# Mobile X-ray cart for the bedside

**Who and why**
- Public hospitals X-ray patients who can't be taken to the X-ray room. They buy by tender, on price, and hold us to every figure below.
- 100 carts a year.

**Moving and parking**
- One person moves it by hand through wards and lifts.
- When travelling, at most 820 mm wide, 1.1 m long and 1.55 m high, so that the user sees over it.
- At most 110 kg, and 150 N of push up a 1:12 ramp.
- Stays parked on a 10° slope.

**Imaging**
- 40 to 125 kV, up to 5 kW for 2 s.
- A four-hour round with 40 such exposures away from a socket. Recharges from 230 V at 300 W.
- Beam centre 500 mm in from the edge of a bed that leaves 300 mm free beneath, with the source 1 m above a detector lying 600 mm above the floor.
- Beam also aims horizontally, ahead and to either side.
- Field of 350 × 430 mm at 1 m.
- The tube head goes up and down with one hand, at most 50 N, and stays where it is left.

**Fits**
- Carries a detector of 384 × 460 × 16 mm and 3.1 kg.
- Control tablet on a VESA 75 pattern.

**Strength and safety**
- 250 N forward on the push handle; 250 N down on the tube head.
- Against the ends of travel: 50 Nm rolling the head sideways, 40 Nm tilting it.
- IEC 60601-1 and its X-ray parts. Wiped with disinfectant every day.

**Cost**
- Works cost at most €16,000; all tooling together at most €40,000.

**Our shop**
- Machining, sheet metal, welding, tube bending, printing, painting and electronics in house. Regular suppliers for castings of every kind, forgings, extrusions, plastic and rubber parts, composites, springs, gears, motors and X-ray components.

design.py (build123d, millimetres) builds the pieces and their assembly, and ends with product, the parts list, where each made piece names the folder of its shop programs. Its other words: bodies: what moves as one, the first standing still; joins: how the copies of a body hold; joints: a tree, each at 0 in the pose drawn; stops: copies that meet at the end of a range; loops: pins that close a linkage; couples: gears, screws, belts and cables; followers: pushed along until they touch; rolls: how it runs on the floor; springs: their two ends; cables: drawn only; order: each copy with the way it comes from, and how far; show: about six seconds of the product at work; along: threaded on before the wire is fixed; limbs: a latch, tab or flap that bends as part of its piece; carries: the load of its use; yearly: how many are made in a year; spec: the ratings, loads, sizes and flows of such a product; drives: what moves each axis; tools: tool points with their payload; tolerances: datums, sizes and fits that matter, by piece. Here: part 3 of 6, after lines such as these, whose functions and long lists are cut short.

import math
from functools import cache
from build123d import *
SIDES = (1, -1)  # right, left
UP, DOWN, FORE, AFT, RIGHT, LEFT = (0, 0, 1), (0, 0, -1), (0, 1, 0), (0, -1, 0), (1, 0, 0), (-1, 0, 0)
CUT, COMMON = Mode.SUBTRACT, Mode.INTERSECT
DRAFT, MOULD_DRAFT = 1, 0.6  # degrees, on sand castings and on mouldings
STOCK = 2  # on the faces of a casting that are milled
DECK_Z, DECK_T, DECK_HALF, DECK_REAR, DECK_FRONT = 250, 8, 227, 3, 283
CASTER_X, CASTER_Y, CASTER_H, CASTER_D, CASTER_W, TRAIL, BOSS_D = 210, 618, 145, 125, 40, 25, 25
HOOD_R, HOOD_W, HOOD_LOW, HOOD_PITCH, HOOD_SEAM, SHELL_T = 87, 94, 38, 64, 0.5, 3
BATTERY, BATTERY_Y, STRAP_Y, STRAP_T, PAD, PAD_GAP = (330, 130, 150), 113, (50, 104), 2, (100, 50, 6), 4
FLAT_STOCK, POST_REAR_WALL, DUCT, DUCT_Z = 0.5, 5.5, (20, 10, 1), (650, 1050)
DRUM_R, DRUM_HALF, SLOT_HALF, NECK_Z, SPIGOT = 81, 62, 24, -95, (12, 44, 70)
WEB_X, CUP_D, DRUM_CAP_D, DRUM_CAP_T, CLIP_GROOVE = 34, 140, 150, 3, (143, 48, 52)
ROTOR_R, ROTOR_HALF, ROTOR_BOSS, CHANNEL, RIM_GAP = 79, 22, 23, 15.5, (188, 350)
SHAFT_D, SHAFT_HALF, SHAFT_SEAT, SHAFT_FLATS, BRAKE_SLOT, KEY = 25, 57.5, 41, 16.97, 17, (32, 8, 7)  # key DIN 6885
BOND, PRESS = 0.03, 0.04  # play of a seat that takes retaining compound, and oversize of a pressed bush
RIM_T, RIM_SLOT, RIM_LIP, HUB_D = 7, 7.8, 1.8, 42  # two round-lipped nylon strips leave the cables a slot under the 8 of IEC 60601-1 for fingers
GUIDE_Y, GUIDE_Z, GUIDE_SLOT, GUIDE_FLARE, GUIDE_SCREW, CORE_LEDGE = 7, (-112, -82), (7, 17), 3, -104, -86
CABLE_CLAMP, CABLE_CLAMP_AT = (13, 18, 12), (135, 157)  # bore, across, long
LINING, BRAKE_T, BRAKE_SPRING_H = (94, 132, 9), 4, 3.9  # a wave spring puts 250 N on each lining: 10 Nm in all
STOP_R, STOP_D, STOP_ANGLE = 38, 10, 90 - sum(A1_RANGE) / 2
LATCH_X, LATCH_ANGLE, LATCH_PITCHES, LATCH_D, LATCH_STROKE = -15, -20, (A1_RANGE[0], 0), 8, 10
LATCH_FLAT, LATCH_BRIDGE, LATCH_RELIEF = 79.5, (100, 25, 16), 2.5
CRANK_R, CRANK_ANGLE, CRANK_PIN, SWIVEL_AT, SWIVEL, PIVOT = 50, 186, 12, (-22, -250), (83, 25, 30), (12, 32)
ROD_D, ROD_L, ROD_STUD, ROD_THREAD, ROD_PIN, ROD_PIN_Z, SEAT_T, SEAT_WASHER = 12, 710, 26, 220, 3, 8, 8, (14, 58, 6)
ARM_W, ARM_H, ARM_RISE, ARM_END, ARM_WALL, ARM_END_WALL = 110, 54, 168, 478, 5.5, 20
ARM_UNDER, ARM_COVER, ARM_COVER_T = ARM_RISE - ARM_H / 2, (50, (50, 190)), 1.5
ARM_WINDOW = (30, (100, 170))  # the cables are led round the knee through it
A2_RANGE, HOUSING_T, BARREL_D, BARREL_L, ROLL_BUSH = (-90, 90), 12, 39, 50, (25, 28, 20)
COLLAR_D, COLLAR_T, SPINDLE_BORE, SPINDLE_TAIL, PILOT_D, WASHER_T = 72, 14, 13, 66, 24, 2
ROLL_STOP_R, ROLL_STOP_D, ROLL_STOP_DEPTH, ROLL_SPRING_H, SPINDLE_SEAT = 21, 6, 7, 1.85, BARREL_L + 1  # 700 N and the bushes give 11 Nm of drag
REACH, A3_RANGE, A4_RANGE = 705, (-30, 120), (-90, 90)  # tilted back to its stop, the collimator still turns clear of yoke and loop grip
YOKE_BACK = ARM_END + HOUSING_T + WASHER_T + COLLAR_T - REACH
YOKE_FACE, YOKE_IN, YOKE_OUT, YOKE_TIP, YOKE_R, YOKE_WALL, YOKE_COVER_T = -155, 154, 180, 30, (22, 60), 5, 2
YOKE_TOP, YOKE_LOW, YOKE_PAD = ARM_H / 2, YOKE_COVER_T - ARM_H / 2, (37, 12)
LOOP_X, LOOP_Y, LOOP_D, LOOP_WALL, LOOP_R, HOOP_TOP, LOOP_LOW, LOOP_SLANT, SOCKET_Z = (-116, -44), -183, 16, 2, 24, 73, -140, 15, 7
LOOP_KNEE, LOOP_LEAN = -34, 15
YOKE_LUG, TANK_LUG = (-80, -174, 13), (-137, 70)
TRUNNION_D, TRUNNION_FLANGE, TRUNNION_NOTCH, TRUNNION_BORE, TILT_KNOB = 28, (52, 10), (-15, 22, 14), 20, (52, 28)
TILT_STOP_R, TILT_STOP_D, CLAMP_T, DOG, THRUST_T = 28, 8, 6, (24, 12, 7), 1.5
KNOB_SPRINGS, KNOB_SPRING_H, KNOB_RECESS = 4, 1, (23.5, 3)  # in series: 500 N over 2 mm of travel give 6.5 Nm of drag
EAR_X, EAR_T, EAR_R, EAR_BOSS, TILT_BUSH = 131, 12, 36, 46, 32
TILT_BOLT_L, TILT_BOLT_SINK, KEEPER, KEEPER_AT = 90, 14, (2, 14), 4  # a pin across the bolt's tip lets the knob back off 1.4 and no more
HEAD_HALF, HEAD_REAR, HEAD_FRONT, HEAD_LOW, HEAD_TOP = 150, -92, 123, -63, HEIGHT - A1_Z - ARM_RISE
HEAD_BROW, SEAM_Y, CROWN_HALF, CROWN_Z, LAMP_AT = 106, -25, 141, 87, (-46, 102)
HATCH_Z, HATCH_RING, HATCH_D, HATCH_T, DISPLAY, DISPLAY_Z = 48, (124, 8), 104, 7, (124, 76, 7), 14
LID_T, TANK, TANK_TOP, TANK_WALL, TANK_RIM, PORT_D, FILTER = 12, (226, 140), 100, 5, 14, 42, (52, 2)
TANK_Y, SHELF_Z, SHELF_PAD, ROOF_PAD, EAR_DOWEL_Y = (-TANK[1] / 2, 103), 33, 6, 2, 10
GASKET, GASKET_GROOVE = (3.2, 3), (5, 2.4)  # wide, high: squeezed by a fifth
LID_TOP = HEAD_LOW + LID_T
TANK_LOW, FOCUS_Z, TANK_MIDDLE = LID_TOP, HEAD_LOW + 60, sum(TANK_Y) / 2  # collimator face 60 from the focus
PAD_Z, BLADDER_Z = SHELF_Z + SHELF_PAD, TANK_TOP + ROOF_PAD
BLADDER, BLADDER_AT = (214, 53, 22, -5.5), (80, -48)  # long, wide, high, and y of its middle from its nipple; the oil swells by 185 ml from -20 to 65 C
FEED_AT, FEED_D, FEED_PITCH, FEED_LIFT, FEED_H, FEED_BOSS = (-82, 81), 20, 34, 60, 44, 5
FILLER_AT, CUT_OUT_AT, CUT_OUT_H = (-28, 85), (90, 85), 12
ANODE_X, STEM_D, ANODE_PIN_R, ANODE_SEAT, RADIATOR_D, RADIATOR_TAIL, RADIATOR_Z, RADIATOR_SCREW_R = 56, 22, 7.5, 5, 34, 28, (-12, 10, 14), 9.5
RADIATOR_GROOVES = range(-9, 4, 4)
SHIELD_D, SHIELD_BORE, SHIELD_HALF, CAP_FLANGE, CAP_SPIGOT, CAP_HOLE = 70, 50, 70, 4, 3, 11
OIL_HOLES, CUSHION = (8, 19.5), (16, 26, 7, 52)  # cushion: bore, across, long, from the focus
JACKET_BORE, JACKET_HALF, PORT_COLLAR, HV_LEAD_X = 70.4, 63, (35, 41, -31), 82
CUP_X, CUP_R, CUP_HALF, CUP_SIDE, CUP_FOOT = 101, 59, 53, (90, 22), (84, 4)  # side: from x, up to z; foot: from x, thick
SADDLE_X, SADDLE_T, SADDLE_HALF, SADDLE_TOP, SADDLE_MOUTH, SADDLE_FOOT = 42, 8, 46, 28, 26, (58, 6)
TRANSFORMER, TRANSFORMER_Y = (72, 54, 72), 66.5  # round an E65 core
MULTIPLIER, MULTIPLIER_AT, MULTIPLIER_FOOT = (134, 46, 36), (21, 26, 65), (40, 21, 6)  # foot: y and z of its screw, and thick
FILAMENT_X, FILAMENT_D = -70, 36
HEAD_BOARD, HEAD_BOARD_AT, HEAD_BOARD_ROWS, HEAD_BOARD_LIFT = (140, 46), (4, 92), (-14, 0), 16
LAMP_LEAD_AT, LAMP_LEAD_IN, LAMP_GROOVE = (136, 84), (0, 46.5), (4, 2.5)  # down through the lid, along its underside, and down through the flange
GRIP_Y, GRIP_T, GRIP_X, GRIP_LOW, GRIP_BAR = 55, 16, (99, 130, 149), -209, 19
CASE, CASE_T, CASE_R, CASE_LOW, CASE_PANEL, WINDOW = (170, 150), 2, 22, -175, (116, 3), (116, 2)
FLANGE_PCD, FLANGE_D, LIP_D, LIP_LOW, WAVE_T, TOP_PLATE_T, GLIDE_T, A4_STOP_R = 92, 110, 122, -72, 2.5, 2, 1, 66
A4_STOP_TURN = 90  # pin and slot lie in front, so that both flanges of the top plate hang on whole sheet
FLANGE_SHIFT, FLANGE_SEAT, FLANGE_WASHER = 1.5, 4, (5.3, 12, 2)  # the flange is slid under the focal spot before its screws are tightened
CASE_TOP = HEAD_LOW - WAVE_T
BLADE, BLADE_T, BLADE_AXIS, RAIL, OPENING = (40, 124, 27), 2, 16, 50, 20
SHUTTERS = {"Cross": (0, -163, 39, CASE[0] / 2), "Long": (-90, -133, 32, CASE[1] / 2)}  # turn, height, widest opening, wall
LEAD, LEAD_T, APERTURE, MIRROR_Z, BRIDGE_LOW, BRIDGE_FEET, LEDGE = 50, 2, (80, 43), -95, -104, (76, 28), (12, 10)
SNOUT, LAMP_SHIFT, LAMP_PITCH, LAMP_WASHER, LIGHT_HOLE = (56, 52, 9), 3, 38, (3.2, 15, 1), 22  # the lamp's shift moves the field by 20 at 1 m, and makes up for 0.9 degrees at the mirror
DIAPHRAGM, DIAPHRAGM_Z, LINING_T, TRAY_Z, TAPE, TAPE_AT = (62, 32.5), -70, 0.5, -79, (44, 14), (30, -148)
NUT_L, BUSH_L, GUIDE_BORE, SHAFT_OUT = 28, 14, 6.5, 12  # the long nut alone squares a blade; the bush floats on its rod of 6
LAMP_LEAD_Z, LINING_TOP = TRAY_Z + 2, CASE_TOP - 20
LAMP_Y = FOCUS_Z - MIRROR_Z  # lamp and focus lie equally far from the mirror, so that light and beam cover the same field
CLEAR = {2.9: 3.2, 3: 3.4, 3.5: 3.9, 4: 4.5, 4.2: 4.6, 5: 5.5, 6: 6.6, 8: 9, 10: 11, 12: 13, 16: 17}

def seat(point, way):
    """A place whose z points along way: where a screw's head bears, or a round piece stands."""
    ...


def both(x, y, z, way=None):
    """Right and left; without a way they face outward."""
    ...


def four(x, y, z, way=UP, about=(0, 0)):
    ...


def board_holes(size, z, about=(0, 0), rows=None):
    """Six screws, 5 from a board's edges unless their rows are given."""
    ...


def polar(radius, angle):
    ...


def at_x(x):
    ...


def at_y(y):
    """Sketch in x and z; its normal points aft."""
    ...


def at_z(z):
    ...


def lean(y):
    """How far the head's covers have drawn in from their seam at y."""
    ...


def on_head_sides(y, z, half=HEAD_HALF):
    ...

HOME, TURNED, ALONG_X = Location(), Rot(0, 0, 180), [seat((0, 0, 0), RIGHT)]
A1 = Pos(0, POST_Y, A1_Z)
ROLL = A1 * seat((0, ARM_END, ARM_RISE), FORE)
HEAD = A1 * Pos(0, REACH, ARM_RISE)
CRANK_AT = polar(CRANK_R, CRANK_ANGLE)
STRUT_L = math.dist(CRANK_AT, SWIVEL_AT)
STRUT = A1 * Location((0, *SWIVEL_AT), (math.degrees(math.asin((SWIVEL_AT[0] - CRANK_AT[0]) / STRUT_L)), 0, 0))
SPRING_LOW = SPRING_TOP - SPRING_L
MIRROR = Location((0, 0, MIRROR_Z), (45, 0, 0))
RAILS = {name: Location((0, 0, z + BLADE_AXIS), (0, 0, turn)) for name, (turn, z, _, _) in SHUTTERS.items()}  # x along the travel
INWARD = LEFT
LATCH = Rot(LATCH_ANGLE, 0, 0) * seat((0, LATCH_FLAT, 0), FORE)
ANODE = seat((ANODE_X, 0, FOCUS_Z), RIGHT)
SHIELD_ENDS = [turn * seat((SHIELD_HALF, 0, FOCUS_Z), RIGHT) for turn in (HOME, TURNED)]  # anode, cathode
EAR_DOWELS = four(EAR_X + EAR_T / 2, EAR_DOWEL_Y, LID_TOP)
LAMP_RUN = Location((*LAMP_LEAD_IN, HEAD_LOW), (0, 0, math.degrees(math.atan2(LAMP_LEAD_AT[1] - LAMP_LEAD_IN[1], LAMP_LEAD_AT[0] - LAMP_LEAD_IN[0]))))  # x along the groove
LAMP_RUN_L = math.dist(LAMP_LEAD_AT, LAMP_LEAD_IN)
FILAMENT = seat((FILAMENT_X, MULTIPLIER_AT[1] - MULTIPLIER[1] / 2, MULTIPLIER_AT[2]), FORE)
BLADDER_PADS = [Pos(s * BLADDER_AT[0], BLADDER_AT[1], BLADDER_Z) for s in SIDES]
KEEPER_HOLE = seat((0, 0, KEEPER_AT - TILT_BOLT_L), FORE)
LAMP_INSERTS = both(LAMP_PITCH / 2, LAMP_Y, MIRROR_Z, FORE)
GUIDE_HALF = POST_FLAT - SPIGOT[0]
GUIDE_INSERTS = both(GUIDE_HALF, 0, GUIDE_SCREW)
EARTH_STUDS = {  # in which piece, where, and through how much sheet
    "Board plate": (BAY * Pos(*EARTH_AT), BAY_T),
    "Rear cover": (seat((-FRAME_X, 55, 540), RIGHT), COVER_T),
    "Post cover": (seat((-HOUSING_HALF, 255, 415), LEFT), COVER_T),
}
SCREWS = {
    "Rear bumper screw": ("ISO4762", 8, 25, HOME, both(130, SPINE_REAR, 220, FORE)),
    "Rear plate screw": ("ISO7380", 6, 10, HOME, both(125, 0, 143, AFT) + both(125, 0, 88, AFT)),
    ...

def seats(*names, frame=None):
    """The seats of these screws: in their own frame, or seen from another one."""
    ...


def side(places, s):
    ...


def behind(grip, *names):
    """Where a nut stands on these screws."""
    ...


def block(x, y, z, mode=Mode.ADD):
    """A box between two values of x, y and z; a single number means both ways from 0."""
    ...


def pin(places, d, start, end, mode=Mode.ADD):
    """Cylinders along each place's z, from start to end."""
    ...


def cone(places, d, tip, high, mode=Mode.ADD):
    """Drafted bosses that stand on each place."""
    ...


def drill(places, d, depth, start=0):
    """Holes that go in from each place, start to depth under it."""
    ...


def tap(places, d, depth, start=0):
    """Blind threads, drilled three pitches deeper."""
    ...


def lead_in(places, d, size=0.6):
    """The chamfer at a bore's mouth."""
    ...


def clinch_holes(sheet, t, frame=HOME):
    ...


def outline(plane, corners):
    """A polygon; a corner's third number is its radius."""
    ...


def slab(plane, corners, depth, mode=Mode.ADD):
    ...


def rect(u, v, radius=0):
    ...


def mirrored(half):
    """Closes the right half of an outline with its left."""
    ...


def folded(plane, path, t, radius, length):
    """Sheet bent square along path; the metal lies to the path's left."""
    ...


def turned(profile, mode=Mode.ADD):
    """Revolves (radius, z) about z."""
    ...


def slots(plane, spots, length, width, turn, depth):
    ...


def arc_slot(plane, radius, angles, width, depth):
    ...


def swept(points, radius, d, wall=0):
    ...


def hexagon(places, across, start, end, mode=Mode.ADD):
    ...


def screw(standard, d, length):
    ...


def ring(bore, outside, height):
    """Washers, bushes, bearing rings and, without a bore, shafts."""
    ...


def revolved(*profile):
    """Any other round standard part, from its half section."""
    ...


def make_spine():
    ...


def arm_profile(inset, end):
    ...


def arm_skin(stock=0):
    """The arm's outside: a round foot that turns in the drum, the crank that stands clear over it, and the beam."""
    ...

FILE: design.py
def arm_room(past=0):
    """The hollow of beam and crank, and the channel in the foot where rod and cable pass; past lengthens it beyond the casting."""
    far = ROTOR_R + 10 + past
    with BuildPart() as foot:
        pin(ALONG_X, 2 * (ROTOR_R - RIM_T), -CHANNEL / 2, CHANNEL / 2)
        slab(at_x(-CHANNEL / 2), [(0, 0), *[polar(far, RIM_GAP[0] + k * (RIM_GAP[1] - RIM_GAP[0]) / 4) for k in range(5)]], CHANNEL)
        block(CHANNEL / 2, 26, (50, 100))
        pin(ALONG_X, HUB_D, -CHANNEL, CHANNEL, CUT)
    with BuildPart() as part:
        slab(at_x(6 - ARM_W / 2), arm_profile(ARM_WALL, ARM_END - ARM_END_WALL), ARM_W - 12)
        fillet(part.edges().group_by(Axis.X)[0] + part.edges().group_by(Axis.X)[-1], 3)
        pin(ALONG_X, 2 * DRUM_R + 18, -ARM_W, ARM_W, CUT)
        block(24, (ARM_END - 40, ARM_END + 1 + past), (ARM_RISE - ARM_H / 2 + ARM_WALL, ARM_RISE + ARM_H / 2 - ARM_WALL))
        slab(at_z(ARM_UNDER - past), rect(*ARM_WINDOW, 8), ARM_WALL + 1 + past)
        add(foot.part)
    return part.part


def make_rim_strip():
    """Two of these are bonded into the channel in the arm's foot, so that no finger gets in and the cables meet no metal. The left one is turned round."""
    angle, low, high = RIM_GAP[1] - RIM_GAP[0] - 1, ROTOR_R - RIM_T, ROTOR_R - 0.2
    with BuildPart() as part:
        revolve(outline(Plane.XY.rotated((270 - angle / 2, 0, 0)), [(RIM_SLOT / 2, low, RIM_LIP), (CHANNEL / 2, low), (CHANNEL / 2, high), (RIM_SLOT / 2, high, RIM_LIP)]), Axis.X, angle)
    return part.part


def make_cable_guide():
    """Lies between the drum's spigots, with its shoulders under the neck. Both mouths of its slot are rounded."""
    (low, top), (wide, long) = GUIDE_Z, GUIDE_SLOT
    half = long / 2 + GUIDE_FLARE + 3
    with BuildPart() as part:
        slab(at_y(GUIDE_Y + half), mirrored([(GUIDE_HALF, low), (GUIDE_HALF, CORE_LEDGE), (10, CORE_LEDGE), (10, top)]), 2 * half)
        slots(at_z(low), [(0, GUIDE_Y)], long, wide, 90, top - low)
        fillet([e for k in (0, -1) for e in part.faces().sort_by(Axis.Z)[k].inner_wires().edges()], GUIDE_FLARE)
        drill(GUIDE_INSERTS, 5, 10)
    return part.part


def make_cable_clamp():
    """Its boss stands on z = 0."""
    (bore, across, long), high = CABLE_CLAMP, CABLE_CLAMP_AT[1] - ARM_UNDER
    with BuildPart() as part:
        pin([HOME], 10, 0, high)
        pin([seat((0, 0, high), FORE)], across, -long / 2, long / 2)
        pin([seat((0, 0, high), FORE)], bore, -long / 2, long / 2, CUT)
        pin([HOME], 4, 0, 6, CUT)
    return part.part


ROLL_DOWELS = both(33, 0, 0, UP)
ROLL_NUT_Z = -BARREL_L - 2 * WASHER_T - ROLL_SPRING_H
ARM_PLUG = seat((0, ARM_END + ROLL_NUT_Z - 3, ARM_UNDER), DOWN)


def make_arm():
    with BuildPart() as part:
        add(arm_skin())
        add(arm_room(), mode=CUT)
        pin(ALONG_X, SHAFT_D, -ARM_W, ARM_W, CUT)
        lead_in(both(ROTOR_BOSS, 0, 0), SHAFT_D)
        block(ROTOR_BOSS, (0, SHAFT_D / 2 + 3.3), KEY[1] / 2, CUT)
        pin([seat((0, *CRANK_AT), RIGHT)], CRANK_PIN + BOND, -ROTOR_BOSS, ROTOR_BOSS, CUT)
        pin([seat((0, *polar(STOP_R, STOP_ANGLE)), RIGHT)], STOP_D + BOND, -ROTOR_BOSS, ROTOR_BOSS, CUT)
        tap(seats("Housing screw", frame=A1), 6, 18.5, 5)
        drill([A1.inverse() * ROLL * p for p in ROLL_DOWELS], 5 + BOND, 10)
        drill([ARM_PLUG], 8, ARM_WALL + 1)  # a pin holds the roll nut here while the yoke is turned to set it
        drill(seats("Arm cover screw", "Arm earth screw"), 4, ARM_COVER_T + ARM_WALL + 1)
        drill([Rot(-pitch, 0, 0) * LATCH * Pos(LATCH_X) for pitch in LATCH_PITCHES], LATCH_D + 0.1, LATCH_STROKE)
    return part.part


def make_arm_cover():
    with BuildPart() as part:
        slab(at_z(ARM_UNDER), rect(*ARM_COVER, 6), -ARM_COVER_T)
        drill(seats("Arm cover screw", "Cable clamp screw"), CLEAR[4], ARM_COVER_T)
    return part.part


# ------------------------------------------------------------------ A2 and yoke
def make_roll_housing():
    """z points forward and y down."""
    with BuildPart() as part:
        slab(Plane.XY, rect(ARM_W / 2, ARM_H / 2 - 0.5, 4), HOUSING_T)
        pin([HOME], BARREL_D, -BARREL_L, 0)
        pin([HOME], ROLL_BUSH[1], -BARREL_L, HOUSING_T, CUT)
        lead_in([Pos(0, 0, HOUSING_T), seat((0, 0, -BARREL_L), DOWN)], ROLL_BUSH[1])
        drill(seats("Housing screw"), CLEAR[6], HOUSING_T)
        drill(seats("Housing screw"), 11, -HOUSING_T)
        pin(ROLL_DOWELS, 5.05, 0, HOUSING_T, CUT)
        arc_slot(at_z(HOUSING_T), ROLL_STOP_R, [270 + a for a in A2_RANGE], ROLL_STOP_D + 0.4, -ROLL_STOP_DEPTH)
    return part.part


def make_spindle():
    r, back = ROLL_BUSH[0] / 2, HOUSING_T + WASHER_T
    face = back + COLLAR_T
    with BuildPart() as part:
        turned([(SPINDLE_BORE / 2, 0.8 - SPINDLE_TAIL), (SPINDLE_BORE / 2 + 0.8, -SPINDLE_TAIL), (9, -SPINDLE_TAIL), (10, 1 - SPINDLE_TAIL), (10, -SPINDLE_SEAT), (r - 0.5, -SPINDLE_SEAT), (r, 0.5 - SPINDLE_SEAT),  # tail M20 x 1
                (r, back), (COLLAR_D / 2 - 1, back), (COLLAR_D / 2, back + 1), (COLLAR_D / 2, face - 1), (COLLAR_D / 2 - 1, face),
                (PILOT_D / 2 - 0.03, face), (PILOT_D / 2 - 0.03, face + 3.5), (PILOT_D / 2 - 0.5, face + 4), (SPINDLE_BORE / 2, face + 4)])
        for s in SIDES:
            block(r, (s * SHAFT_FLATS / 2, s * r), (-SPINDLE_TAIL, -SPINDLE_SEAT), CUT)
        drill(seats("Yoke screw", frame=ROLL), 6, YOKE_PAD[1] + COLLAR_T, YOKE_PAD[1])
        pin([Pos(0, -ROLL_STOP_R)], ROLL_STOP_D + BOND, back, face, CUT)
    return part.part


def make_roll_washer():
    """Keyed to the spindle's flats, so that the drag never turns the nut."""
    with BuildPart() as part:
        pin([HOME], 40, 0, WASHER_T)
        slab(Plane.XY, rect(10.15, 8.6, 4), WASHER_T, CUT)
    return part.part


def yoke_plan(inset, tip, end=5):
    inner, outer = YOKE_IN + 1 + inset, YOKE_OUT - 1 - inset
    return mirrored([(outer, YOKE_BACK + 1 + inset, YOKE_R[1] - inset), (outer, tip, end), (inner, tip, end), (inner, YOKE_FACE - inset, YOKE_R[0] + inset)])


def yoke_skin():
    """The yoke's outside as it is cast, with stock under it and on the pads for spindle and trunnions."""
    low, pad = YOKE_LOW - STOCK, STOCK + 1
    with BuildPart() as part:
        loft([outline(at_z(low), yoke_plan(0, -YOKE_TIP + 12, 0)), outline(at_z(YOKE_TOP), yoke_plan(1, -YOKE_TIP + 11, 0))], ruled=True)
        fillet([e for e in part.edges().group_by(Axis.Z)[-1] if e.center().Y < -YOKE_TIP], 3)
        pads = [rect(YOKE_PAD[0], (YOKE_BACK - pad, YOKE_BACK + YOKE_PAD[1]))] + [rect(sorted((s * (YOKE_IN - pad), s * (YOKE_OUT + pad))), YOKE_TIP) for s in SIDES]
        for corners in pads:
            extrude(outline(at_z(low), corners), YOKE_TOP - low, taper=DRAFT)
        fillet([e for e in part.edges().group_by(Axis.Z)[-1] if e.center().Y > YOKE_TIP - 2], 14)
    return part.part


def yoke_room(past=0):
    """The cable's channel, open below."""
    low = YOKE_LOW - past
    with BuildPart() as part:
        slab(at_z(low), yoke_plan(YOKE_WALL, -9), YOKE_TOP - YOKE_WALL - low)
        fillet(part.edges().group_by(Axis.Z)[-1], 2.5)
        block(YOKE_PAD[0], (YOKE_BACK, YOKE_BACK + YOKE_PAD[1]), (low, YOKE_TOP), CUT)
        pin([Pos(x, LOOP_Y) for x in LOOP_X], LOOP_D + 8, low, YOKE_TOP, CUT)
        pin([Pos(p.position.X, p.position.Y) for p in seats("Yoke cover screw")], 12, low, YOKE_TOP, CUT)
        cone([Pos(*YOKE_LUG)], 12, 14, YOKE_TOP - YOKE_LUG[2], CUT)
    return part.part

def make_yoke():
    sockets = [seat((x, LOOP_Y, YOKE_LOW), DOWN) for x in LOOP_X]
    with BuildPart() as part:
        add(yoke_skin())
        block(200, 250, (YOKE_LOW - STOCK, YOKE_LOW), CUT)
        block(YOKE_PAD[0], (YOKE_BACK - 5, YOKE_BACK), 40, CUT)
        block(YOKE_IN, YOKE_TIP, 40, CUT)
        block(YOKE_OUT, 250, 40, COMMON)
        add(yoke_room(), mode=CUT)
        drill([seat((0, YOKE_BACK, 0), AFT)], PILOT_D, YOKE_PAD[1])
        drill(seats("Yoke screw"), CLEAR[6], YOKE_PAD[1])
        drill(seats("Yoke screw"), 11, -40)  # the driver's way through the front wall
        drill(both(YOKE_OUT, 0, 0), TRUNNION_D, YOKE_OUT - YOKE_IN)
        lead_in(both(YOKE_OUT, 0, 0), TRUNNION_D)
        lead_in([seat((0, YOKE_BACK, 0), AFT)], PILOT_D)
        tap(seats("Trunnion screw"), 4, 14, 5)
        tap(seats("Yoke cover screw"), 4, 12)
        tap(seats("Yoke earth screw"), 4, 9.5)
        drill(sockets, LOOP_D + 0.2, SOCKET_Z - YOKE_LOW)
        drill(seats("Hoop screw"), 11, -8)
        drill(seats("Hoop screw"), CLEAR[6], 20)
        drill(seats("Loop screw"), 5, 9, -4)
    return part.part


def make_yoke_cover():
    with BuildPart() as part:
        slab(at_z(-YOKE_TOP), yoke_plan(0, YOKE_TIP), YOKE_COVER_T)
        drill(seats("Yoke cover screw"), CLEAR[4], YOKE_COVER_T)
        pin([Pos(x, LOOP_Y) for x in LOOP_X], LOOP_D + 1, -YOKE_TOP, YOKE_LOW, CUT)
    return part.part


LOOP_SPAN = LOOP_X[1] - LOOP_X[0]
HOOP_PATH = [(0, 0, YOKE_TOP), (0, 0, HOOP_TOP), (LOOP_SPAN, 0, HOOP_TOP), (LOOP_SPAN, 0, YOKE_TOP)]
LOOP_ENDS = [(x, (z - LOOP_KNEE) * math.tan(math.radians(LOOP_LEAN)), z) for x, z in ((0, LOOP_LOW), (LOOP_SPAN, LOOP_LOW - LOOP_SPAN * math.tan(math.radians(LOOP_SLANT))))]
LOOP_PATH = [(0, 0, SOCKET_Z), (0, 0, LOOP_KNEE), *LOOP_ENDS, (LOOP_SPAN, 0, LOOP_KNEE), (LOOP_SPAN, 0, SOCKET_Z)]


def make_hoop():
    with BuildPart() as part:
        swept(HOOP_PATH, LOOP_R, LOOP_D)
        tap([seat(end, DOWN) for end in (HOOP_PATH[0], HOOP_PATH[-1])], 6, 14)
    return part.part


def make_loop_grip():
    """Leans back, clear of the collimator. A set screw passes through the near wall of each end, and presses on the far one."""
    with BuildPart() as part:
        swept(LOOP_PATH, LOOP_R, LOOP_D, LOOP_WALL)
        drill(seats("Loop screw", frame=HEAD * Pos(LOOP_X[0], LOOP_Y)), CLEAR[5], 14)
    return part.part


def trunnion(place, length):
    """z = 0 is the yoke's outer face, and x points forward."""
    (d, t), r = TRUNNION_FLANGE, TRUNNION_D / 2 - 0.02
    turned([(0, -length), (r - 1, -length), (r, 1 - length), (r, 0), (d / 2, 0), (d / 2, t - 1), (d / 2 - 1, t), (0, t)])
    holes = side(seats("Trunnion screw"), place.position.X)
    drill([place.inverse() * p for p in holes], CLEAR[4], t)
    drill([place.inverse() * p for p in holes], 8, -t)


RIGHT_TRUNNION, LEFT_TRUNNION = both(YOKE_OUT, 0, 0)
CLAMP_X = EAR_X - WASHER_T - CLAMP_T


def make_clamp_trunnion():
    length = YOKE_OUT - EAR_X + 1
    with BuildPart() as part:
        trunnion(RIGHT_TRUNNION, length)
        pin([HOME], 8.5, -length, 20, CUT)
        drill([Pos(0, 0, TRUNNION_FLANGE[1])], *KNOB_RECESS)
        block(TRUNNION_D, DOG[1] / 2, (-length, DOG[2] - length), CUT)
    return part.part


def make_cable_trunnion():
    length = YOKE_OUT - EAR_X
    with BuildPart() as part:
        trunnion(LEFT_TRUNNION, length)
        pin([HOME], TRUNNION_BORE, -length, -4, CUT)
        slots(at_x(-5), [(0, TRUNNION_NOTCH[0])], *TRUNNION_NOTCH[1:], 90, -TRUNNION_D)
    return part.part


def make_clamp_disc():
    """Its dog slides in the trunnion's cross slot; the arc ends the tilt."""
    with BuildPart() as part:
        pin([HOME], 2 * TILT_STOP_R + 15, 0, CLAMP_T)  # clear of the tank's cast rim
        arc_slot(Plane.XY, TILT_STOP_R, [90 + a for a in A3_RANGE], TILT_STOP_D + 0.4, CLAMP_T)
        slab(at_z(CLAMP_T), rect(DOG[0] / 2, DOG[1] / 2 - 0.025, 3), DOG[2])
        chamfer(part.edges().group_by(Axis.Z)[-1], 1)
        pin([HOME], 8, 0, CLAMP_T + DOG[2], CUT)
    return part.part


def make_tilt_knob():
    d, high = TILT_KNOB
    with BuildPart() as part:
        turned([(0, 0), (d / 2, 0, 2), (d / 2, high, 2), (0, high)])
        pin([Pos(*polar(d / 2 + 1, turn)) for turn in range(0, 360, 15)], 4, 0, high, CUT)
        pin([HOME], 8.3, 0, high, CUT)
        hexagon([HOME], 13, TILT_BOLT_SINK, high, CUT)
        pin([HOME], 30, TILT_BOLT_SINK + 6, high, CUT)
    return part.part


def make_tilt_bolt():
    with BuildPart() as part:
        add(screw("ISO4017", 8, TILT_BOLT_L))
        pin([KEEPER_HOLE], KEEPER[0], -8, 8, CUT)
    return part.part


def make_knob_cap():
    r = TILT_KNOB[0] / 2 - 4
    with BuildPart() as part:
        turned([(0, 4), (r, 4, 2), (r, 0), (14.9, 0), (14.9, -6), (12, -6), (12, 0), (0, 0)])
    return part.part


# ------------------------------------------------------------------ tube head
LID_Y = (HEAD_REAR + SHELL_T + 0.5, HEAD_FRONT - SHELL_T - 0.5)
BOARD_PADS = board_holes(HEAD_BOARD, PAD_Z, HEAD_BOARD_AT, HEAD_BOARD_ROWS)
FILTER_Z = LID_TOP - LEAD_T - FILTER[1]


def tank_plan(grow, front=TANK_Y[1], radius=16):
    return rect(TANK[0] / 2 + grow, (TANK_Y[0] - grow, front + grow), radius + grow)


def seal_ring(z, size, mode=Mode.ADD):
    """Runs round inside the tank's screws."""
    with BuildSketch(at_z(z)) as band:
        for s, how in ((1, Mode.ADD), (-1, CUT)):
            add(outline(Plane.XY, tank_plan(s * size[0] / 2 - 1)), mode=how)
    extrude(band.sketch, size[1], mode=mode)


def make_tank_lid():
    """Closes the tank from below, and carries ears, covers, grips and collimator."""
    with BuildPart() as part:
        slab(at_z(HEAD_LOW), mirrored([(HEAD_HALF - SHELL_T - lean(y), y, r) for y, r in ((LID_Y[0], 6), (SEAM_Y, 0), (LID_Y[1], 12))]), LID_T)
        pin([HOME], PORT_D, HEAD_LOW, LID_TOP, CUT)
        pin([HOME], FILTER[0] + 0.4, FILTER_Z, LID_TOP, CUT)
        seal_ring(LID_TOP - GASKET_GROOVE[1], GASKET_GROOVE, CUT)
        for name, head in (("Tank screw", 10), ("Ear screw", 11)):
            drill(seats(name), CLEAR[SCREWS[name][1]], LID_T)
            drill(seats(name), head, -LID_T)
        for name, d, z in (("Flange screw", 5, HEAD_LOW), ("Grip screw", 5, HEAD_LOW), *[(f"{use} screw", 4, LID_TOP) for use in ("Shield", "Cup", "Transformer", "Feed", "Tank earth")]):
            tap([seat((p.position.X, p.position.Y, z), UP if z == LID_TOP else DOWN) for p in seats(name)], d, 7.2)
        tap(seats("Rear head screw", "Front head screw"), 4, SHELL_T + 9, SHELL_T - 1)
        drill([seat((*polar(A4_STOP_R, A4_STOP_TURN), HEAD_LOW), DOWN)], 5 + BOND, 8)
        drill(EAR_DOWELS, 5 + BOND, 8)
        drill([Pos(*LAMP_LEAD_AT, LID_TOP)], 8, LID_T)
        slots(Plane(LAMP_RUN), [(LAMP_RUN_L / 2, 0)], LAMP_RUN_L + LAMP_GROOVE[0], LAMP_GROOVE[0], 0, LAMP_GROOVE[1])
    return part.part


def make_gasket():
    with BuildPart() as part:
        seal_ring(0, GASKET)
    return part.part


def tank_form(inset, past=0):
    """Main room and bay, outside or with an inset inside; past lengthens them below the rim."""
    grow = past * math.tan(math.radians(1.5 * DRAFT)) - inset
    with BuildPart() as part:
        for front, top in ((TANK[1] / 2, TANK_TOP), (TANK_Y[1], SHELF_Z)):
            with BuildPart():
                extrude(outline(at_z(TANK_LOW - past), tank_plan(grow, front)), top - inset - TANK_LOW + past, taper=1.5 * DRAFT)
                fillet([e for e in edges().group_by(Axis.Z)[-1] if top == TANK_TOP or e.center().Y > TANK[1] / 2], 3 if inset else 5)
        if not inset:
            fillet(part.edges().filter_by(Axis.X).sort_by_distance((0, TANK[1] / 2, SHELF_Z))[0], 2)
    return part.part


def tank_skin(stock=0):
    pads = [(p, 24, ROOF_PAD + 2) for p in BLADDER_PADS] + [(p, d, SHELF_PAD + 3) for p, d in [(Pos(*FILLER_AT, PAD_Z), 22), (Pos(*CUT_OUT_AT, PAD_Z), 20), *[(p, 10) for p in BOARD_PADS]]]
    with BuildPart() as part:
        add(tank_form(0))
        for place, d, high in pads:
            cone([place * Pos(0, 0, -high)], d + 0.1 * high, d - 0.1 * stock, high + stock)
        for x in (-60, -20, 20, 60):  # cooling ribs
            extrude(outline(at_z(TANK_LOW), rect((x - 5, x + 5), (TANK_Y[0] - 8, 0), 4.5)), 100, taper=1.5 * DRAFT)
        extrude(outline(at_z(TANK_LOW - stock), tank_plan(TANK_RIM, radius=0)), TANK_RIM + stock, taper=1.5 * DRAFT)
        fillet(part.faces().filter_by(Plane.XY).sort_by(Axis.Z)[1].inner_wires().edges(), 2)
    return part.part


def tank_room(past=0):
    with BuildPart() as part:
        add(tank_form(TANK_WALL, past))
        cone([seat((*FEED_AT, SHELF_Z - TANK_WALL), DOWN)], FEED_D + 9, FEED_D + 8, FEED_BOSS, CUT)
    return part.part


def make_tank():
    """Holds 3 litres of transformer oil, filled under vacuum at 20 C with 90 ml in the bladder. It is lowered over the wired lid, and the feed-through's O-ring enters its bore."""
    mouth = seat((*FEED_AT, SHELF_Z - TANK_WALL - FEED_BOSS), DOWN)
    with BuildPart() as part:
        add(tank_skin())
        add(tank_room(), mode=CUT)
        drill(seats("Tank screw"), 5, TANK_RIM + 8)
        drill(BLADDER_PADS[:1], 10.5, ROOF_PAD + TANK_WALL)
        drill([Pos(*FILLER_AT, PAD_Z)], 12, SHELF_PAD + TANK_WALL)
        tap([Pos(*CUT_OUT_AT, PAD_Z)], 4, 6)
        tap(BOARD_PADS, 3, 7)
        drill([mouth], FEED_D, TANK_WALL + FEED_BOSS)
        lead_in([mouth], FEED_D, 1.5)
    return part.part


def make_beam_filter():
    return ring(0, *FILTER)


TUBE, TUBE_PORT = seat((0, 0, FOCUS_Z), RIGHT), seat((0, 0, 0), AFT)
OIL_WAYS = [Pos(*polar(OIL_HOLES[1], turn)) for turn in range(30, 360, 60)]


def make_tube_shield():
    """The insulating sleeve, along z about the focus; its port looks toward -y."""
    with BuildPart() as part:
        pin([HOME], SHIELD_D, -SHIELD_HALF, SHIELD_HALF)
        pin([HOME], SHIELD_BORE, -SHIELD_HALF, SHIELD_HALF, CUT)
        pin([TUBE_PORT], PORT_COLLAR[1] + 0.2, 0, SHIELD_D, CUT)
        tap(seats("Cap screw", frame=HEAD * TUBE), 4, CAP_FLANGE + 14)
    return part.part


def make_lead_jacket():
    with BuildPart() as part:
        pin([HOME], JACKET_BORE + 2 * LEAD_T, -JACKET_HALF, JACKET_HALF)
        pin([HOME], JACKET_BORE, -JACKET_HALF, JACKET_HALF, CUT)
        pin([TUBE_PORT], PORT_COLLAR[1] + 0.2, 0, SHIELD_D, CUT)
    return part.part


def make_lead_cup():
    """Stands clear of the jacket's end, and takes every ray that leaves it; lead and oil pass between them."""
    (side_x, side_top), (toe, high) = CUP_SIDE, CUP_FOOT
    with BuildPart() as part:
        pin([TUBE], 2 * CUP_R, CUP_X, CUP_X + LEAD_T)
        block((side_x, CUP_X + LEAD_T), CUP_HALF, (LID_TOP, side_top))
        block((side_x, CUP_X), CUP_HALF - LEAD_T, (LID_TOP, side_top), CUT)
        block((toe, CUP_X), CUP_HALF, (LID_TOP, LID_TOP + high))
        block(TANK[0], CUP_HALF, (LID_TOP, TANK_TOP), COMMON)
        drill(side(seats("Cup screw"), 1), CLEAR[4], high)
    return part.part


def make_lead_collar():
    """Leads the beam from the jacket down to the filter, and clocks jacket and sleeve."""
    bore, outside, top = PORT_COLLAR
    return revolved((bore / 2, LID_TOP - LEAD_T), (FILTER[0] / 2, LID_TOP - LEAD_T), (FILTER[0] / 2, LID_TOP), (outside / 2, LID_TOP), (outside / 2, top), (bore / 2, top))


def make_tube_saddle():
    """Lies about x = 0. Two of them carry the jacket, and on their horns the multipliers' feet; no part of them rises over the jacket."""
    own, (toe, high) = HEAD * Pos(SADDLE_X), SADDLE_FOOT
    with BuildPart() as part:
        slab(at_x(-SADDLE_T / 2), mirrored([(toe, LID_TOP), (toe, LID_TOP + high), (SADDLE_HALF, LID_TOP + high, 2), (SADDLE_HALF, SADDLE_TOP, 2), (SADDLE_MOUTH, SADDLE_TOP, 2), (SADDLE_MOUTH, FOCUS_Z)]), SADDLE_T)
        pin([TUBE], JACKET_BORE + 2 * LEAD_T + 0.2, -SADDLE_T, SADDLE_T, CUT)
        drill(seats("Shield screw", frame=own)[:2], CLEAR[4], high)
        drill(seats("Jacket screw", frame=own)[:1], 5, 8, -3)
        drill(seats("Multiplier screw", frame=own)[::2], 4, MULTIPLIER_FOOT[2] + SADDLE_T)
    return part.part


def sleeve_cap(inside):
    """z = 0 is the sleeve's end; oil passes through six holes. inside: the half section within the spigot."""
    r = SHIELD_BORE / 2 - 0.15
    turned([(inside[-1][0], CAP_FLANGE), (SHIELD_D / 2 - 0.5, CAP_FLANGE), (SHIELD_D / 2 - 0.5, 0), (r, 0), (r, 0.5 - CAP_SPIGOT), (r - 0.5, -CAP_SPIGOT), *inside])
    pin(OIL_WAYS, OIL_HOLES[0], -CAP_SPIGOT, CAP_FLANGE, CUT)
    drill(seats("Cap screw", frame=HEAD * SHIELD_ENDS[0])[:3], CLEAR[4], CAP_FLANGE)


def make_shield_cap():
    """Carries the radiator, and with it the tube."""
    floor, r = ANODE_X + RADIATOR_Z[2] - SHIELD_HALF, RADIATOR_TAIL / 2 + 0.05
    with BuildPart() as part:
        sleeve_cap([(r, -CAP_SPIGOT), (r, floor), (CAP_HOLE / 2, floor)])
        drill(seats("Radiator screw", frame=HEAD * SHIELD_ENDS[0]), CLEAR[4], CAP_FLANGE - floor)
    return part.part


def make_cathode_cap():
    """Steadies the tube's glass neck in a rubber ring."""
    bore, across, long, far = CUSHION
    end = far - SHIELD_HALF
    with BuildPart() as part:
        sleeve_cap([(across / 2 + 2, -CAP_SPIGOT), (across / 2 + 2, end), (across / 2, end), (across / 2, end + long), (bore / 2, end + long)])
    return part.part


def make_anode_radiator():
    """Its socket centres the anode's stem, which stands on z = 0, and a pin clocks the target. The fins stand in free oil."""
    mouth, shoulder, tail = RADIATOR_Z
    r, socket = RADIATOR_D / 2, STEM_D / 2 + 0.02
    with BuildPart() as part:
        turned([(0, 0), (socket, 0), (socket, mouth + 0.5), (socket + 0.5, mouth), (r, mouth, 1), (r, shoulder, 1), (RADIATOR_TAIL / 2, shoulder), (RADIATOR_TAIL / 2, tail), (0, tail)])
        for z in RADIATOR_GROOVES:
            turned(rect((r - 4, r), (z, z + 2)), CUT)
        drill(seats("Anode screw", frame=HEAD * ANODE), CLEAR[5], tail)
        drill(seats("Anode screw", frame=HEAD * ANODE), 10, -tail)
        tap(seats("Radiator screw", frame=HEAD * ANODE), 4, 13.5)
        pin([Pos(0, ANODE_PIN_R)], 3.05, 0, 5, CUT)
    return part.part


def make_xray_tube():
    """Along z from the end of its anode stem."""
    with BuildPart() as part:
        turned([(2.5, 0), (STEM_D / 2, 0), (STEM_D / 2, 14), (20, 18, 6), (20, 100, 12), (8, 108), (8, 114), (0, 114), (0, 9), (2.5, 9)])
        pin([Pos(0, -ANODE_PIN_R)], 3.05, 0, 5.2, CUT)
    return part.part


def make_transformer():
    long, wide, high = TRANSFORMER
    with BuildPart() as part:
        slab(Plane.XY, rect(long / 2, wide / 2, 4), high)
        slab(Plane.XY, rect(long / 2 + 13, 6, 3), 2)
        drill(both(long / 2 + 7, 0, 2, UP), CLEAR[4], 2)
    return part.part


def make_multiplier():
    """The anode's; the cathode's is turned round. Four capacitors of 25 x 20 lie in a row, 6 deep in epoxy, with the output toward +x. Two feet straddle the saddles."""
    (long, wide, high), (x, y, z), (foot_y, foot_z, t) = MULTIPLIER, MULTIPLIER_AT, MULTIPLIER_FOOT
    face = SADDLE_X + SADDLE_T / 2
    with BuildPart() as part:
        slab(at_x(x - long / 2), rect((y - wide / 2, y + wide / 2), (z - high / 2, z + high / 2), 6), long)
        for s in SIDES:
            block((s * (face - SADDLE_T), s * face), (foot_y - 6, foot_y + 6), (SADDLE_TOP, z - high / 2 + 5))
            block((s * face, s * (face + t)), (foot_y - 6, foot_y + 6), (foot_z - 7, z - high / 2 + 5))
        drill(seats("Multiplier screw")[:2], CLEAR[4], t)
        pin([TURNED * FILAMENT], 16, -2 * (y - wide / 2), 0)
        drill([TURNED * FILAMENT], 4, 10)
    return part.part


def make_filament_transformer():
    """A potted ring; its secondary has a centre tap."""
    r = FILAMENT_D / 2
    return revolved((2.1, 0), (r, 0, 4), (r, MULTIPLIER[1], 4), (2.1, MULTIPLIER[1]))


def make_bladder():
    """A rubber bag in a vented shell, whose switch opens when the bag is nearly full. It stands on the tank's roof, z = 0, and its nipple passes through."""
    (long, wide, high, y), x = BLADDER, -BLADDER_AT[0]
    with BuildPart() as part:
        slab(Plane.XY, rect((x - long / 2, x + long / 2), (y - wide / 2, y + wide / 2), 6), high)
        slab(at_z(1.5), rect((x - long / 2 + 1.5, x + long / 2 - 1.5), (y - wide / 2 + 1.5, y + wide / 2 - 1.5), 4.5), high - 3, CUT)
        pin([HOME], 10, -14, 0)
        pin([HOME], 4, -14, 1.5, CUT)
    return part.part


def make_feed_through():
    """Its flange stands on two spacers, z = 0, with the pins under it."""
    r = FEED_D / 2 - 0.05
    with BuildPart() as part:
        turned([(0, -5), (8, -5), (8, 0), (r, 0), (r, FEED_H - 2), (r - 2, FEED_H), (0, FEED_H)])
        slab(Plane.XY, rect(FEED_PITCH / 2 + 4.5, 6, 4), 2)
        drill(both(FEED_PITCH / 2, 0, 2, UP), CLEAR[4], 2)
    return part.part


def make_filler_plug():
    with BuildPart() as part:
        turned([(0, -12), (6, -12), (6, 0), (8.5, 0), (8.5, 3), (0, 3)])
        hexagon([HOME], 6, -4, 3, CUT)
    return part.part


def make_ear():
    """Its inner face is x = 0."""
    own = HEAD * Pos(EAR_X, 0, 0)
    with BuildPart() as part:
        pin(ALONG_X, 2 * EAR_R, 0, EAR_T)
        block((0, EAR_T), EAR_R, (LID_TOP, 0))
        pin(ALONG_X, EAR_BOSS, 0, YOKE_IN - WASHER_T - EAR_X)
        pin(ALONG_X, TILT_BUSH, 0, 30, CUT)
        lead_in([seat((YOKE_IN - WASHER_T - EAR_X, 0, 0), RIGHT)], TILT_BUSH)
        pin([seat((0, 0, TILT_STOP_R), RIGHT)], TILT_STOP_D + BOND, 0, EAR_T, CUT)
        tap(seats("Ear screw", frame=own)[:2], 6, 22, 5)
        pin([Pos(-EAR_X) * p for p in side(EAR_DOWELS, 1)], 5.05, 0, 9, CUT)
    return part.part


def head_body(half, profile, radius, inset):
    """A side profile carried across the head, between sides that lean in from the seam."""
    far = max((corner[0] for corner in profile), key=lambda y: abs(y - SEAM_Y))
    with BuildPart() as part:
        slab(at_x(-half), profile, 2 * half)
        slab(at_z(2 * HEAD_LOW), mirrored([(half - inset, SEAM_Y), (half - inset - lean(far), far)]), 300, COMMON)
        fillet([e for e in part.edges() if abs(e.center().X) > half - 10 and abs(e.center().Y - SEAM_Y) > 1 and e.center().Z > HEAD_LOW + 5], radius - inset)
    return part.part


@cache
def rear_form(inset):
    """The head behind the seam, or with an inset its inside, which is open below."""
    y, low = HEAD_REAR + inset, HEAD_LOW - 1 - inset
    with BuildPart() as part:
        for half, top, corner, edge in ((HEAD_HALF, CROWN_Z, 10, 8), (CROWN_HALF, HEAD_TOP, 19, 12)):
            add(head_body(half, [(SEAM_Y, low), (SEAM_Y, top - inset), (y, top - inset - lean(y), corner - inset), (y, low + lean(y))], edge, inset))
    return part.part


@cache
def front_form(inset):
    y, low, top = HEAD_FRONT - inset, HEAD_LOW - 1 - inset, HEAD_BROW - inset
    return head_body(HEAD_HALF, [(SEAM_Y, low), (y, low + lean(y)), (y, 66 - inset / 4, 40 - inset), (y - 18 + inset / 4, top - lean(y - 18), 18 - inset), (SEAM_Y, top)], 14, inset)


def head_skin(own, other, way):
    """A half's outside; a flange at the seam closes what the other half has more."""
    with BuildPart() as part:
        add(own)
        extrude(other.faces().filter_by(Plane.XZ).sort_by_distance((0, SEAM_Y, 0))[0], SHELL_T, dir=way)
        block(200, 200, (2 * HEAD_LOW, HEAD_LOW - 1), CUT)
    return part.part


HATCH = seat((0, HEAD_REAR - HATCH_RING[1], HATCH_Z), AFT)
LAMP_SEATS = on_head_sides(*LAMP_AT, CROWN_HALF)


def rear_skin():
    d, high = HATCH_RING
    with BuildPart() as boss:
        cone([HATCH * Pos(0, 0, -high)], d, d - 1, high)
        fillet(boss.edges().sort_by(Axis.Y)[0], 4)
    with BuildPart() as part:
        add([head_skin(rear_form(0), front_form(0), AFT), boss.part])
    return part.part


def front_skin():
    return head_skin(front_form(0), rear_form(0), FORE)


def make_rear_head_cover(drilled=True):
    d, high = HATCH_RING
    with BuildPart() as part:
        add(rear_skin())
        add(rear_form(SHELL_T), mode=CUT)
        cone([HATCH * Pos(0, 0, -high - SHELL_T)], d - 7, d - 9, high, CUT)
        pin([HATCH], 72, -SHELL_T, 0, CUT)
        cone([p * seat((0, 0, -4 - SHELL_T), DOWN) for p in seats("Hatch screw")], 7, 6.5, 8)
        drill(seats("Hatch screw"), 2.3, 15)
        if drilled:
            drill(LAMP_SEATS, 16.3, SHELL_T + 1)
            drill(seats("Rear head screw"), CLEAR[4], SHELL_T + 1)
    return part.part


def make_hatch():
    with BuildPart() as part:
        turned([(0, HATCH_T), (HATCH_D / 2, HATCH_T, 4), (HATCH_D / 2, 0), (35.8, 0), (35.8, -SHELL_T), (33, -SHELL_T), (33, HATCH_T - SHELL_T), (0, HATCH_T - SHELL_T)])
        drill(seats("Hatch screw", frame=HEAD * HATCH), CLEAR[2.9], 4)
        drill(seats("Hatch screw", frame=HEAD * HATCH), 6.2, -HATCH_T)
    return part.part


def make_front_head_cover(drilled=True):
    notch = EAR_BOSS / 2 + 1
    with BuildPart() as part:
        add(front_skin())
        add(front_form(SHELL_T), mode=CUT)
        slab(at_x(-200), [(SEAM_Y, -notch - 1), (notch, -notch, notch - 1), (notch, notch, notch - 1), (SEAM_Y, notch + 1)], 400, CUT)
        slab(at_y(HEAD_FRONT), rect(49, (DISPLAY_Z - 29, DISPLAY_Z + 29), 3), SHELL_T + 1, CUT)  # the display's window
        cone([p * Pos(0, 0, -DISPLAY[2] - 9 + SHELL_T) for p in seats("Display screw")], 7, 6.5, 9 - SHELL_T)
        drill(seats("Display screw"), 2.3, DISPLAY[2] + 7)
        if drilled:
            drill(seats("Front head screw"), CLEAR[4], SHELL_T + 1)
    return part.part


def make_display():
    w, h, t = DISPLAY
    with BuildPart() as part:
        slab(Plane.XY, rect(w / 2, h / 2, 3), t)
        slab(Plane.XY, rect(48.5, 28.5, 3), t + 8)
        drill(four(56, 32, t), CLEAR[2.9], t)
    return part.part


def make_warning_lamp():
    return revolved((0, -14), (8, -14), (8, 0), (13, 0), (13, 9, 7), (0, 9))


def make_grip():
    """Lies about y = 0; the left one is turned round."""
    inner, bar, outer = GRIP_X
    under = HEAD_LOW - GRIP_BAR
    holes = side(seats("Grip screw", frame=HEAD * Pos(0, GRIP_Y, 0)), 1)
    with BuildPart() as part:
        slab(at_y(GRIP_T / 2), [(inner, HEAD_LOW, 4), (inner, under, 4), (bar, under, 5), (bar, GRIP_LOW + 18, 5), (bar - 5, GRIP_LOW + 10, 4), (bar - 5, GRIP_LOW, 4), (outer, GRIP_LOW, 10), (outer, under + 6, 20), (bar + 4, HEAD_LOW, 8)], GRIP_T)
        chamfer(part.edges().group_by(Axis.Y)[0] + part.edges().group_by(Axis.Y)[-1], 2)
        drill(holes, CLEAR[5], GRIP_BAR, -1)
    return part.part


# ------------------------------------------------------------------ collimator
PLATE_UNDER = CASE_TOP - TOP_PLATE_T


def make_collimator_flange():
    recess, bore = APERTURE[0] / 2 + 0.2, DIAPHRAGM[0] / 2 + 1
    with BuildPart() as part:
        turned([(bore, HEAD_LOW - LEAD_T), (recess, HEAD_LOW - LEAD_T), (recess, HEAD_LOW), (FLANGE_D / 2 - 0.5, HEAD_LOW), (FLANGE_D / 2, HEAD_LOW - 0.5),
                (FLANGE_D / 2, PLATE_UNDER - GLIDE_T), (LIP_D / 2, PLATE_UNDER - GLIDE_T), (LIP_D / 2, LIP_LOW), (bore, LIP_LOW)])
        pin([Pos(*LAMP_LEAD_IN)], 8, LIP_LOW, HEAD_LOW, CUT)
        drill(seats("Flange screw"), 5 + 2 * FLANGE_SHIFT, 10)
        drill(seats("Flange screw"), FLANGE_WASHER[1] + 2 * FLANGE_SHIFT, -10, FLANGE_WASHER[2])
    return part.part


def make_aperture():
    """Round, so that the field's corners pass at every turn of the collimator."""
    return ring(APERTURE[1], APERTURE[0], LEAD_T)


def make_diaphragm():
    """Turns with the shutters, and keeps the beam within what they can cover."""
    with BuildPart() as part:
        pin([HOME], DIAPHRAGM[0], 0, LEAD_T)
        block(DIAPHRAGM[1] / 2, DIAPHRAGM[1] / 2, (0, LEAD_T), CUT)
    return part.part


def make_glide_ring():
    return ring(FLANGE_D + 0.4, LIP_D, GLIDE_T)


def make_top_plate():
    half, short = CASE[0] / 2 - CASE_T, math.degrees(FLANGE_SHIFT / A4_STOP_R)
    with BuildPart() as part:
        folded(at_y(40), [(half, CASE_TOP - 19), (half, CASE_TOP), (-half, CASE_TOP), (-half, CASE_TOP - 19)], TOP_PLATE_T, TOP_PLATE_T, 80)
        slab(at_z(PLATE_UNDER), rect(half - 2 * TOP_PLATE_T - 2, CASE[1] / 2 - CASE_T - 0.5, 16), TOP_PLATE_T)
        pin([HOME], FLANGE_D + 0.3, PLATE_UNDER, CASE_TOP, CUT)
        arc_slot(at_z(PLATE_UNDER), A4_STOP_R, (A4_STOP_TURN + A4_RANGE[0] + short, A4_STOP_TURN + A4_RANGE[1] - short), 5.4 + 2 * FLANGE_SHIFT, TOP_PLATE_T)
        clinch_holes("Top plate", TOP_PLATE_T, HEAD)
    return part.part


def rail(name, s):
    """The axis of a shutter pair's lead screw (-1) or guide rod (1); z points away from the knob."""
    return RAILS[name] * seat((0, s * RAIL, 0), RIGHT)


FIELD_LAMP = seat((0, LAMP_Y, MIRROR_Z), FORE)


def ledges(grow, mode):
    """On the case's side walls, under the bridge's four feet."""
    (x, y), (wide, high) = BRIDGE_FEET, LEDGE
    for s in SIDES:
        for t in SIDES:
            block((s * (x - wide / 2), s * (CASE[0] / 2 - 1)), (t * y - wide / 2 - grow, t * y + wide / 2 + grow), (BRIDGE_LOW - high - grow, BRIDGE_LOW + grow), mode)


def make_collimator_case():
    w, d = CASE[0] / 2, CASE[1] / 2
    with BuildPart() as part:
        slab(at_z(CASE_LOW), rect(w, d, CASE_R), CASE_TOP - CASE_LOW)
        slab(at_z(CASE_LOW), rect(CASE_PANEL[0] / 2, (-d - CASE_PANEL[1], -d + 6), 2.5), CASE_TOP - CASE_LOW)
        slab(at_z(CASE_LOW + CASE_T), rect(w - CASE_T, d - CASE_T, CASE_R - CASE_T), 120, CUT)
        slab(at_z(CASE_LOW), rect(44, 44, 3), CASE_T, CUT)
        pin(seats("Window screw"), 9, -WINDOW[1], -11)
        drill(seats("Window screw"), 2.3, 11)
        for name, (_, _, widest, wall) in SHUTTERS.items():
            for s in SIDES:
                pin([rail(name, s)], 14, BLADE[0] + widest, wall - 1)
                pin([rail(name, s)], 14, -BLADE[0] - widest, -wall - (s < 0))
                pin([rail(name, s)], 6.1 if s > 0 else 6.2, -wall - 1, BLADE[0] + widest + 5, CUT)
        ledges(0, Mode.ADD)
        drill(seats("Bridge screw"), 2.3, 14)
        drill(seats("Case screw"), CLEAR[3], CASE_T)
        slab(Plane(FIELD_LAMP), rect(SNOUT[0] / 2, SNOUT[1] / 2, 4), d - 1 - LAMP_Y)  # the field lamp's seat
        drill([FIELD_LAMP], LIGHT_HOLE, LAMP_Y - d + CASE_T)
        drill([seat((0, LAMP_Y, LAMP_LEAD_Z), FORE)], 8, LAMP_Y - d + CASE_T)
        drill(LAMP_INSERTS, 4, 9)
    return part.part


def lining(x, y):
    """Lead on the case's walls within x and y, against scatter; the sheets meet in the middle of each corner."""
    w, d, r, low = CASE[0] / 2 - CASE_T, CASE[1] / 2 - CASE_T, CASE_R - CASE_T, CASE_LOW + CASE_T
    slab(at_z(low), rect(w, d, r), LINING_TOP - low)
    slab(at_z(low), rect(w - LINING_T, d - LINING_T, r - LINING_T), LINING_TOP - low, CUT)
    block(x, y, (low, LINING_TOP), COMMON)
    pin([rail(name, s) for name in SHUTTERS for s in SIDES], 14.5, -w - 1, w + 1, CUT)


LINING_SEAM = CASE[0] / 2 - CASE_R + polar(CASE_R - CASE_T, 45)[0]


def make_side_lining():
    with BuildPart() as part:
        lining((LINING_SEAM, CASE[0]), CASE[1])
        ledges(0.3, CUT)
    return part.part


def make_panel_lining():
    with BuildPart() as part:
        lining(LINING_SEAM - 0.2, (-CASE[1], 0))
    return part.part


def make_lamp_lining():
    with BuildPart() as part:
        lining(LINING_SEAM - 0.2, (0, CASE[1]))
        drill([FIELD_LAMP], LIGHT_HOLE - 2, LAMP_Y)
    return part.part


def make_tape_measure():
    """Its tab hangs level with the window, and its scale reads from the focus."""
    side_l, t = TAPE
    with BuildPart() as part:
        slab(Plane.XY, rect(side_l / 2, side_l / 2, 14), t)
        block(4, (side_l / 2, TAPE_AT[1] - CASE_LOW + WINDOW[1]), (4, t - 4))
    return part.part


def make_blade():
    """Its working edge is x = 0; one hole takes the lead nut and the other a bush."""
    w, length, high = BLADE
    with BuildPart() as part:
        folded(at_y(length / 2), [(0, 0), (w, 0), (w, high)], BLADE_T, BLADE_T, length)
        drill([seat((w, s * RAIL, BLADE_AXIS), RIGHT) for s in SIDES], 14, BLADE_T)
    return part.part


def make_lead_face():
    with BuildPart() as part:
        block((0, BLADE[0]), 42, (-LEAD_T, 0))
    return part.part

def slider(bore, length):
    """A lead nut or guide bush: its spigot sits in the blade's flange, whose outer face is z = 0."""
    return revolved((bore / 2, 0), (6.98, 0), (6.98, -BLADE_T), (9, -BLADE_T), (9, -length), (bore / 2, -length))


def make_shutter_knob():
    with BuildPart() as part:
        turned([(3.05, 0), (8, 0), (8, 8), (13, 8), (13, 15), (12, 16), (0, 16), (0, SHAFT_OUT - 1), (3.05, SHAFT_OUT - 1)])
        drill([seat((8, 0, 4), RIGHT)], 4, 6)
    return part.part


def make_optics_bridge():
    """Holds the mirror by its edges, outside the beam, and the diaphragm over it. It stands on four feet, and the lamp's lead lies on its tray."""
    half = BRIDGE_FEET[1] + LEDGE[0] / 2
    with BuildPart() as part:
        slab(Plane(MIRROR).offset(1), rect(37, (-46, 24)), 3)
        slab(Plane(MIRROR).offset(1), rect(29.5, (-41.5, 30), 2), 3, CUT)
        for s in SIDES:
            slab(at_z(BRIDGE_LOW), [(s * x, y) for x, y in ((32.3, -20), (66, -half), (81, -half), (81, half), (66, half), (32.3, 8))], 4)
            slab(at_x(s * 31.5 - 5.5), [(-12, MIRROR_Z - 10), (12, MIRROR_Z + 14), (12, LIP_LOW - 1), (-12, LIP_LOW - 1)], 11)
            block((s * 50, s * 58), (0, 8), (BRIDGE_LOW, TRAY_Z))
        slab(at_z(TRAY_Z), mirrored([(40, 38), (40, 0), (60, 0), (60, CASE[1] / 2 - 4, 4)]), -2)
        pin([HOME], DIAPHRAGM[0], DIAPHRAGM_Z - 4, DIAPHRAGM_Z)
        block(DIAPHRAGM[1] / 2 + 2, DIAPHRAGM[1] / 2 + 2, (DIAPHRAGM_Z - 4, DIAPHRAGM_Z), CUT)
        drill(seats("Bridge screw"), CLEAR[2.9], 4)
    return part.part


def make_mirror():
    with BuildPart() as part:
        block(32, (-42.5, 27.5), (0, 1))
    return part.part


def make_field_lamp():
    """The diode lies at z = 0; wide holes let the light field be set on the beam."""
    w, h, t = SNOUT
    with BuildPart() as part:
        slab(Plane.XY, rect(w / 2, h / 2, 4), t)
        pin([HOME], 5, -2, 0)
        drill(both(LAMP_PITCH / 2, 0, t, UP), 3 + 2 * LAMP_SHIFT, t)
    return part.part


def make_window():
    """The laser engraves its cross hairs."""
    with BuildPart() as part:
        slab(at_z(CASE_LOW - WINDOW[1]), rect(WINDOW[0] / 2, WINDOW[0] / 2, 5), WINDOW[1])
        drill(seats("Window screw"), CLEAR[2.9], WINDOW[1])
    return part.part


# ------------------------------------------------------------------ assembly
def copies(places, piece, frame=HOME):
    return [frame * place * piece for place in places]


def blades(name):
    """The two blades of a shutter pair."""
    return [RAILS[name] * turn * Pos(OPENING, 0, -BLADE_AXIS) for turn in (HOME, TURNED)]


def riders(name, s):
    return [rail(name, s) * seat((0, 0, t * (OPENING + BLADE[0])), (0, 0, t)) for t in SIDES]


def knob(name):
    return rail(name, -1) * seat((0, 0, -SHUTTERS[name][3] - 1.7), DOWN)


def span(name):
    """Half the length of a shutter pair's lead screw."""
    return BLADE[0] + SHUTTERS[name][2] - 0.2


CASTERS = both(CASTER_X, CASTER_Y, CASTER_H, UP)
CASTER_AXLES = [seat((s * CASTER_X, CASTER_Y - TRAIL, CASTER_D / 2), RIGHT) for s in SIDES]
EYE = STRUT * Pos(0, 0, STRUT_L)
ROD_WASHER = seat((0, 0, SPRING_LOW - SEAT_T), DOWN)
BRAKE_X = WEB_X + LINING[2]
BATTERY_PADS = both(BATTERY[0] / 2 + PAD_GAP, sum(STRAP_Y) / 2, DECK_Z + BATTERY[2] / 2, INWARD) + [
    p * Rot(0, 0, 90) for p in both(80, sum(STRAP_Y) / 2, DECK_Z + BATTERY[2] + PAD_GAP, DOWN)]
EARTH_SEATS = [place for place, _ in EARTH_STUDS.values()]
BONDS = behind(POST_REAR_WALL, "Bonding screw") + behind(ARM_WALL, "Arm earth screw") + behind(0, "Yoke earth screw", "Tank earth screw")  # post, arm, yoke, tank
PLUNGER = A1 * LATCH * Pos(LATCH_X, 0, LATCH_BRIDGE[2])

if __name__ == "__main__":
    assembly = Compound(children=[
        make_spine(),  # Spine-1
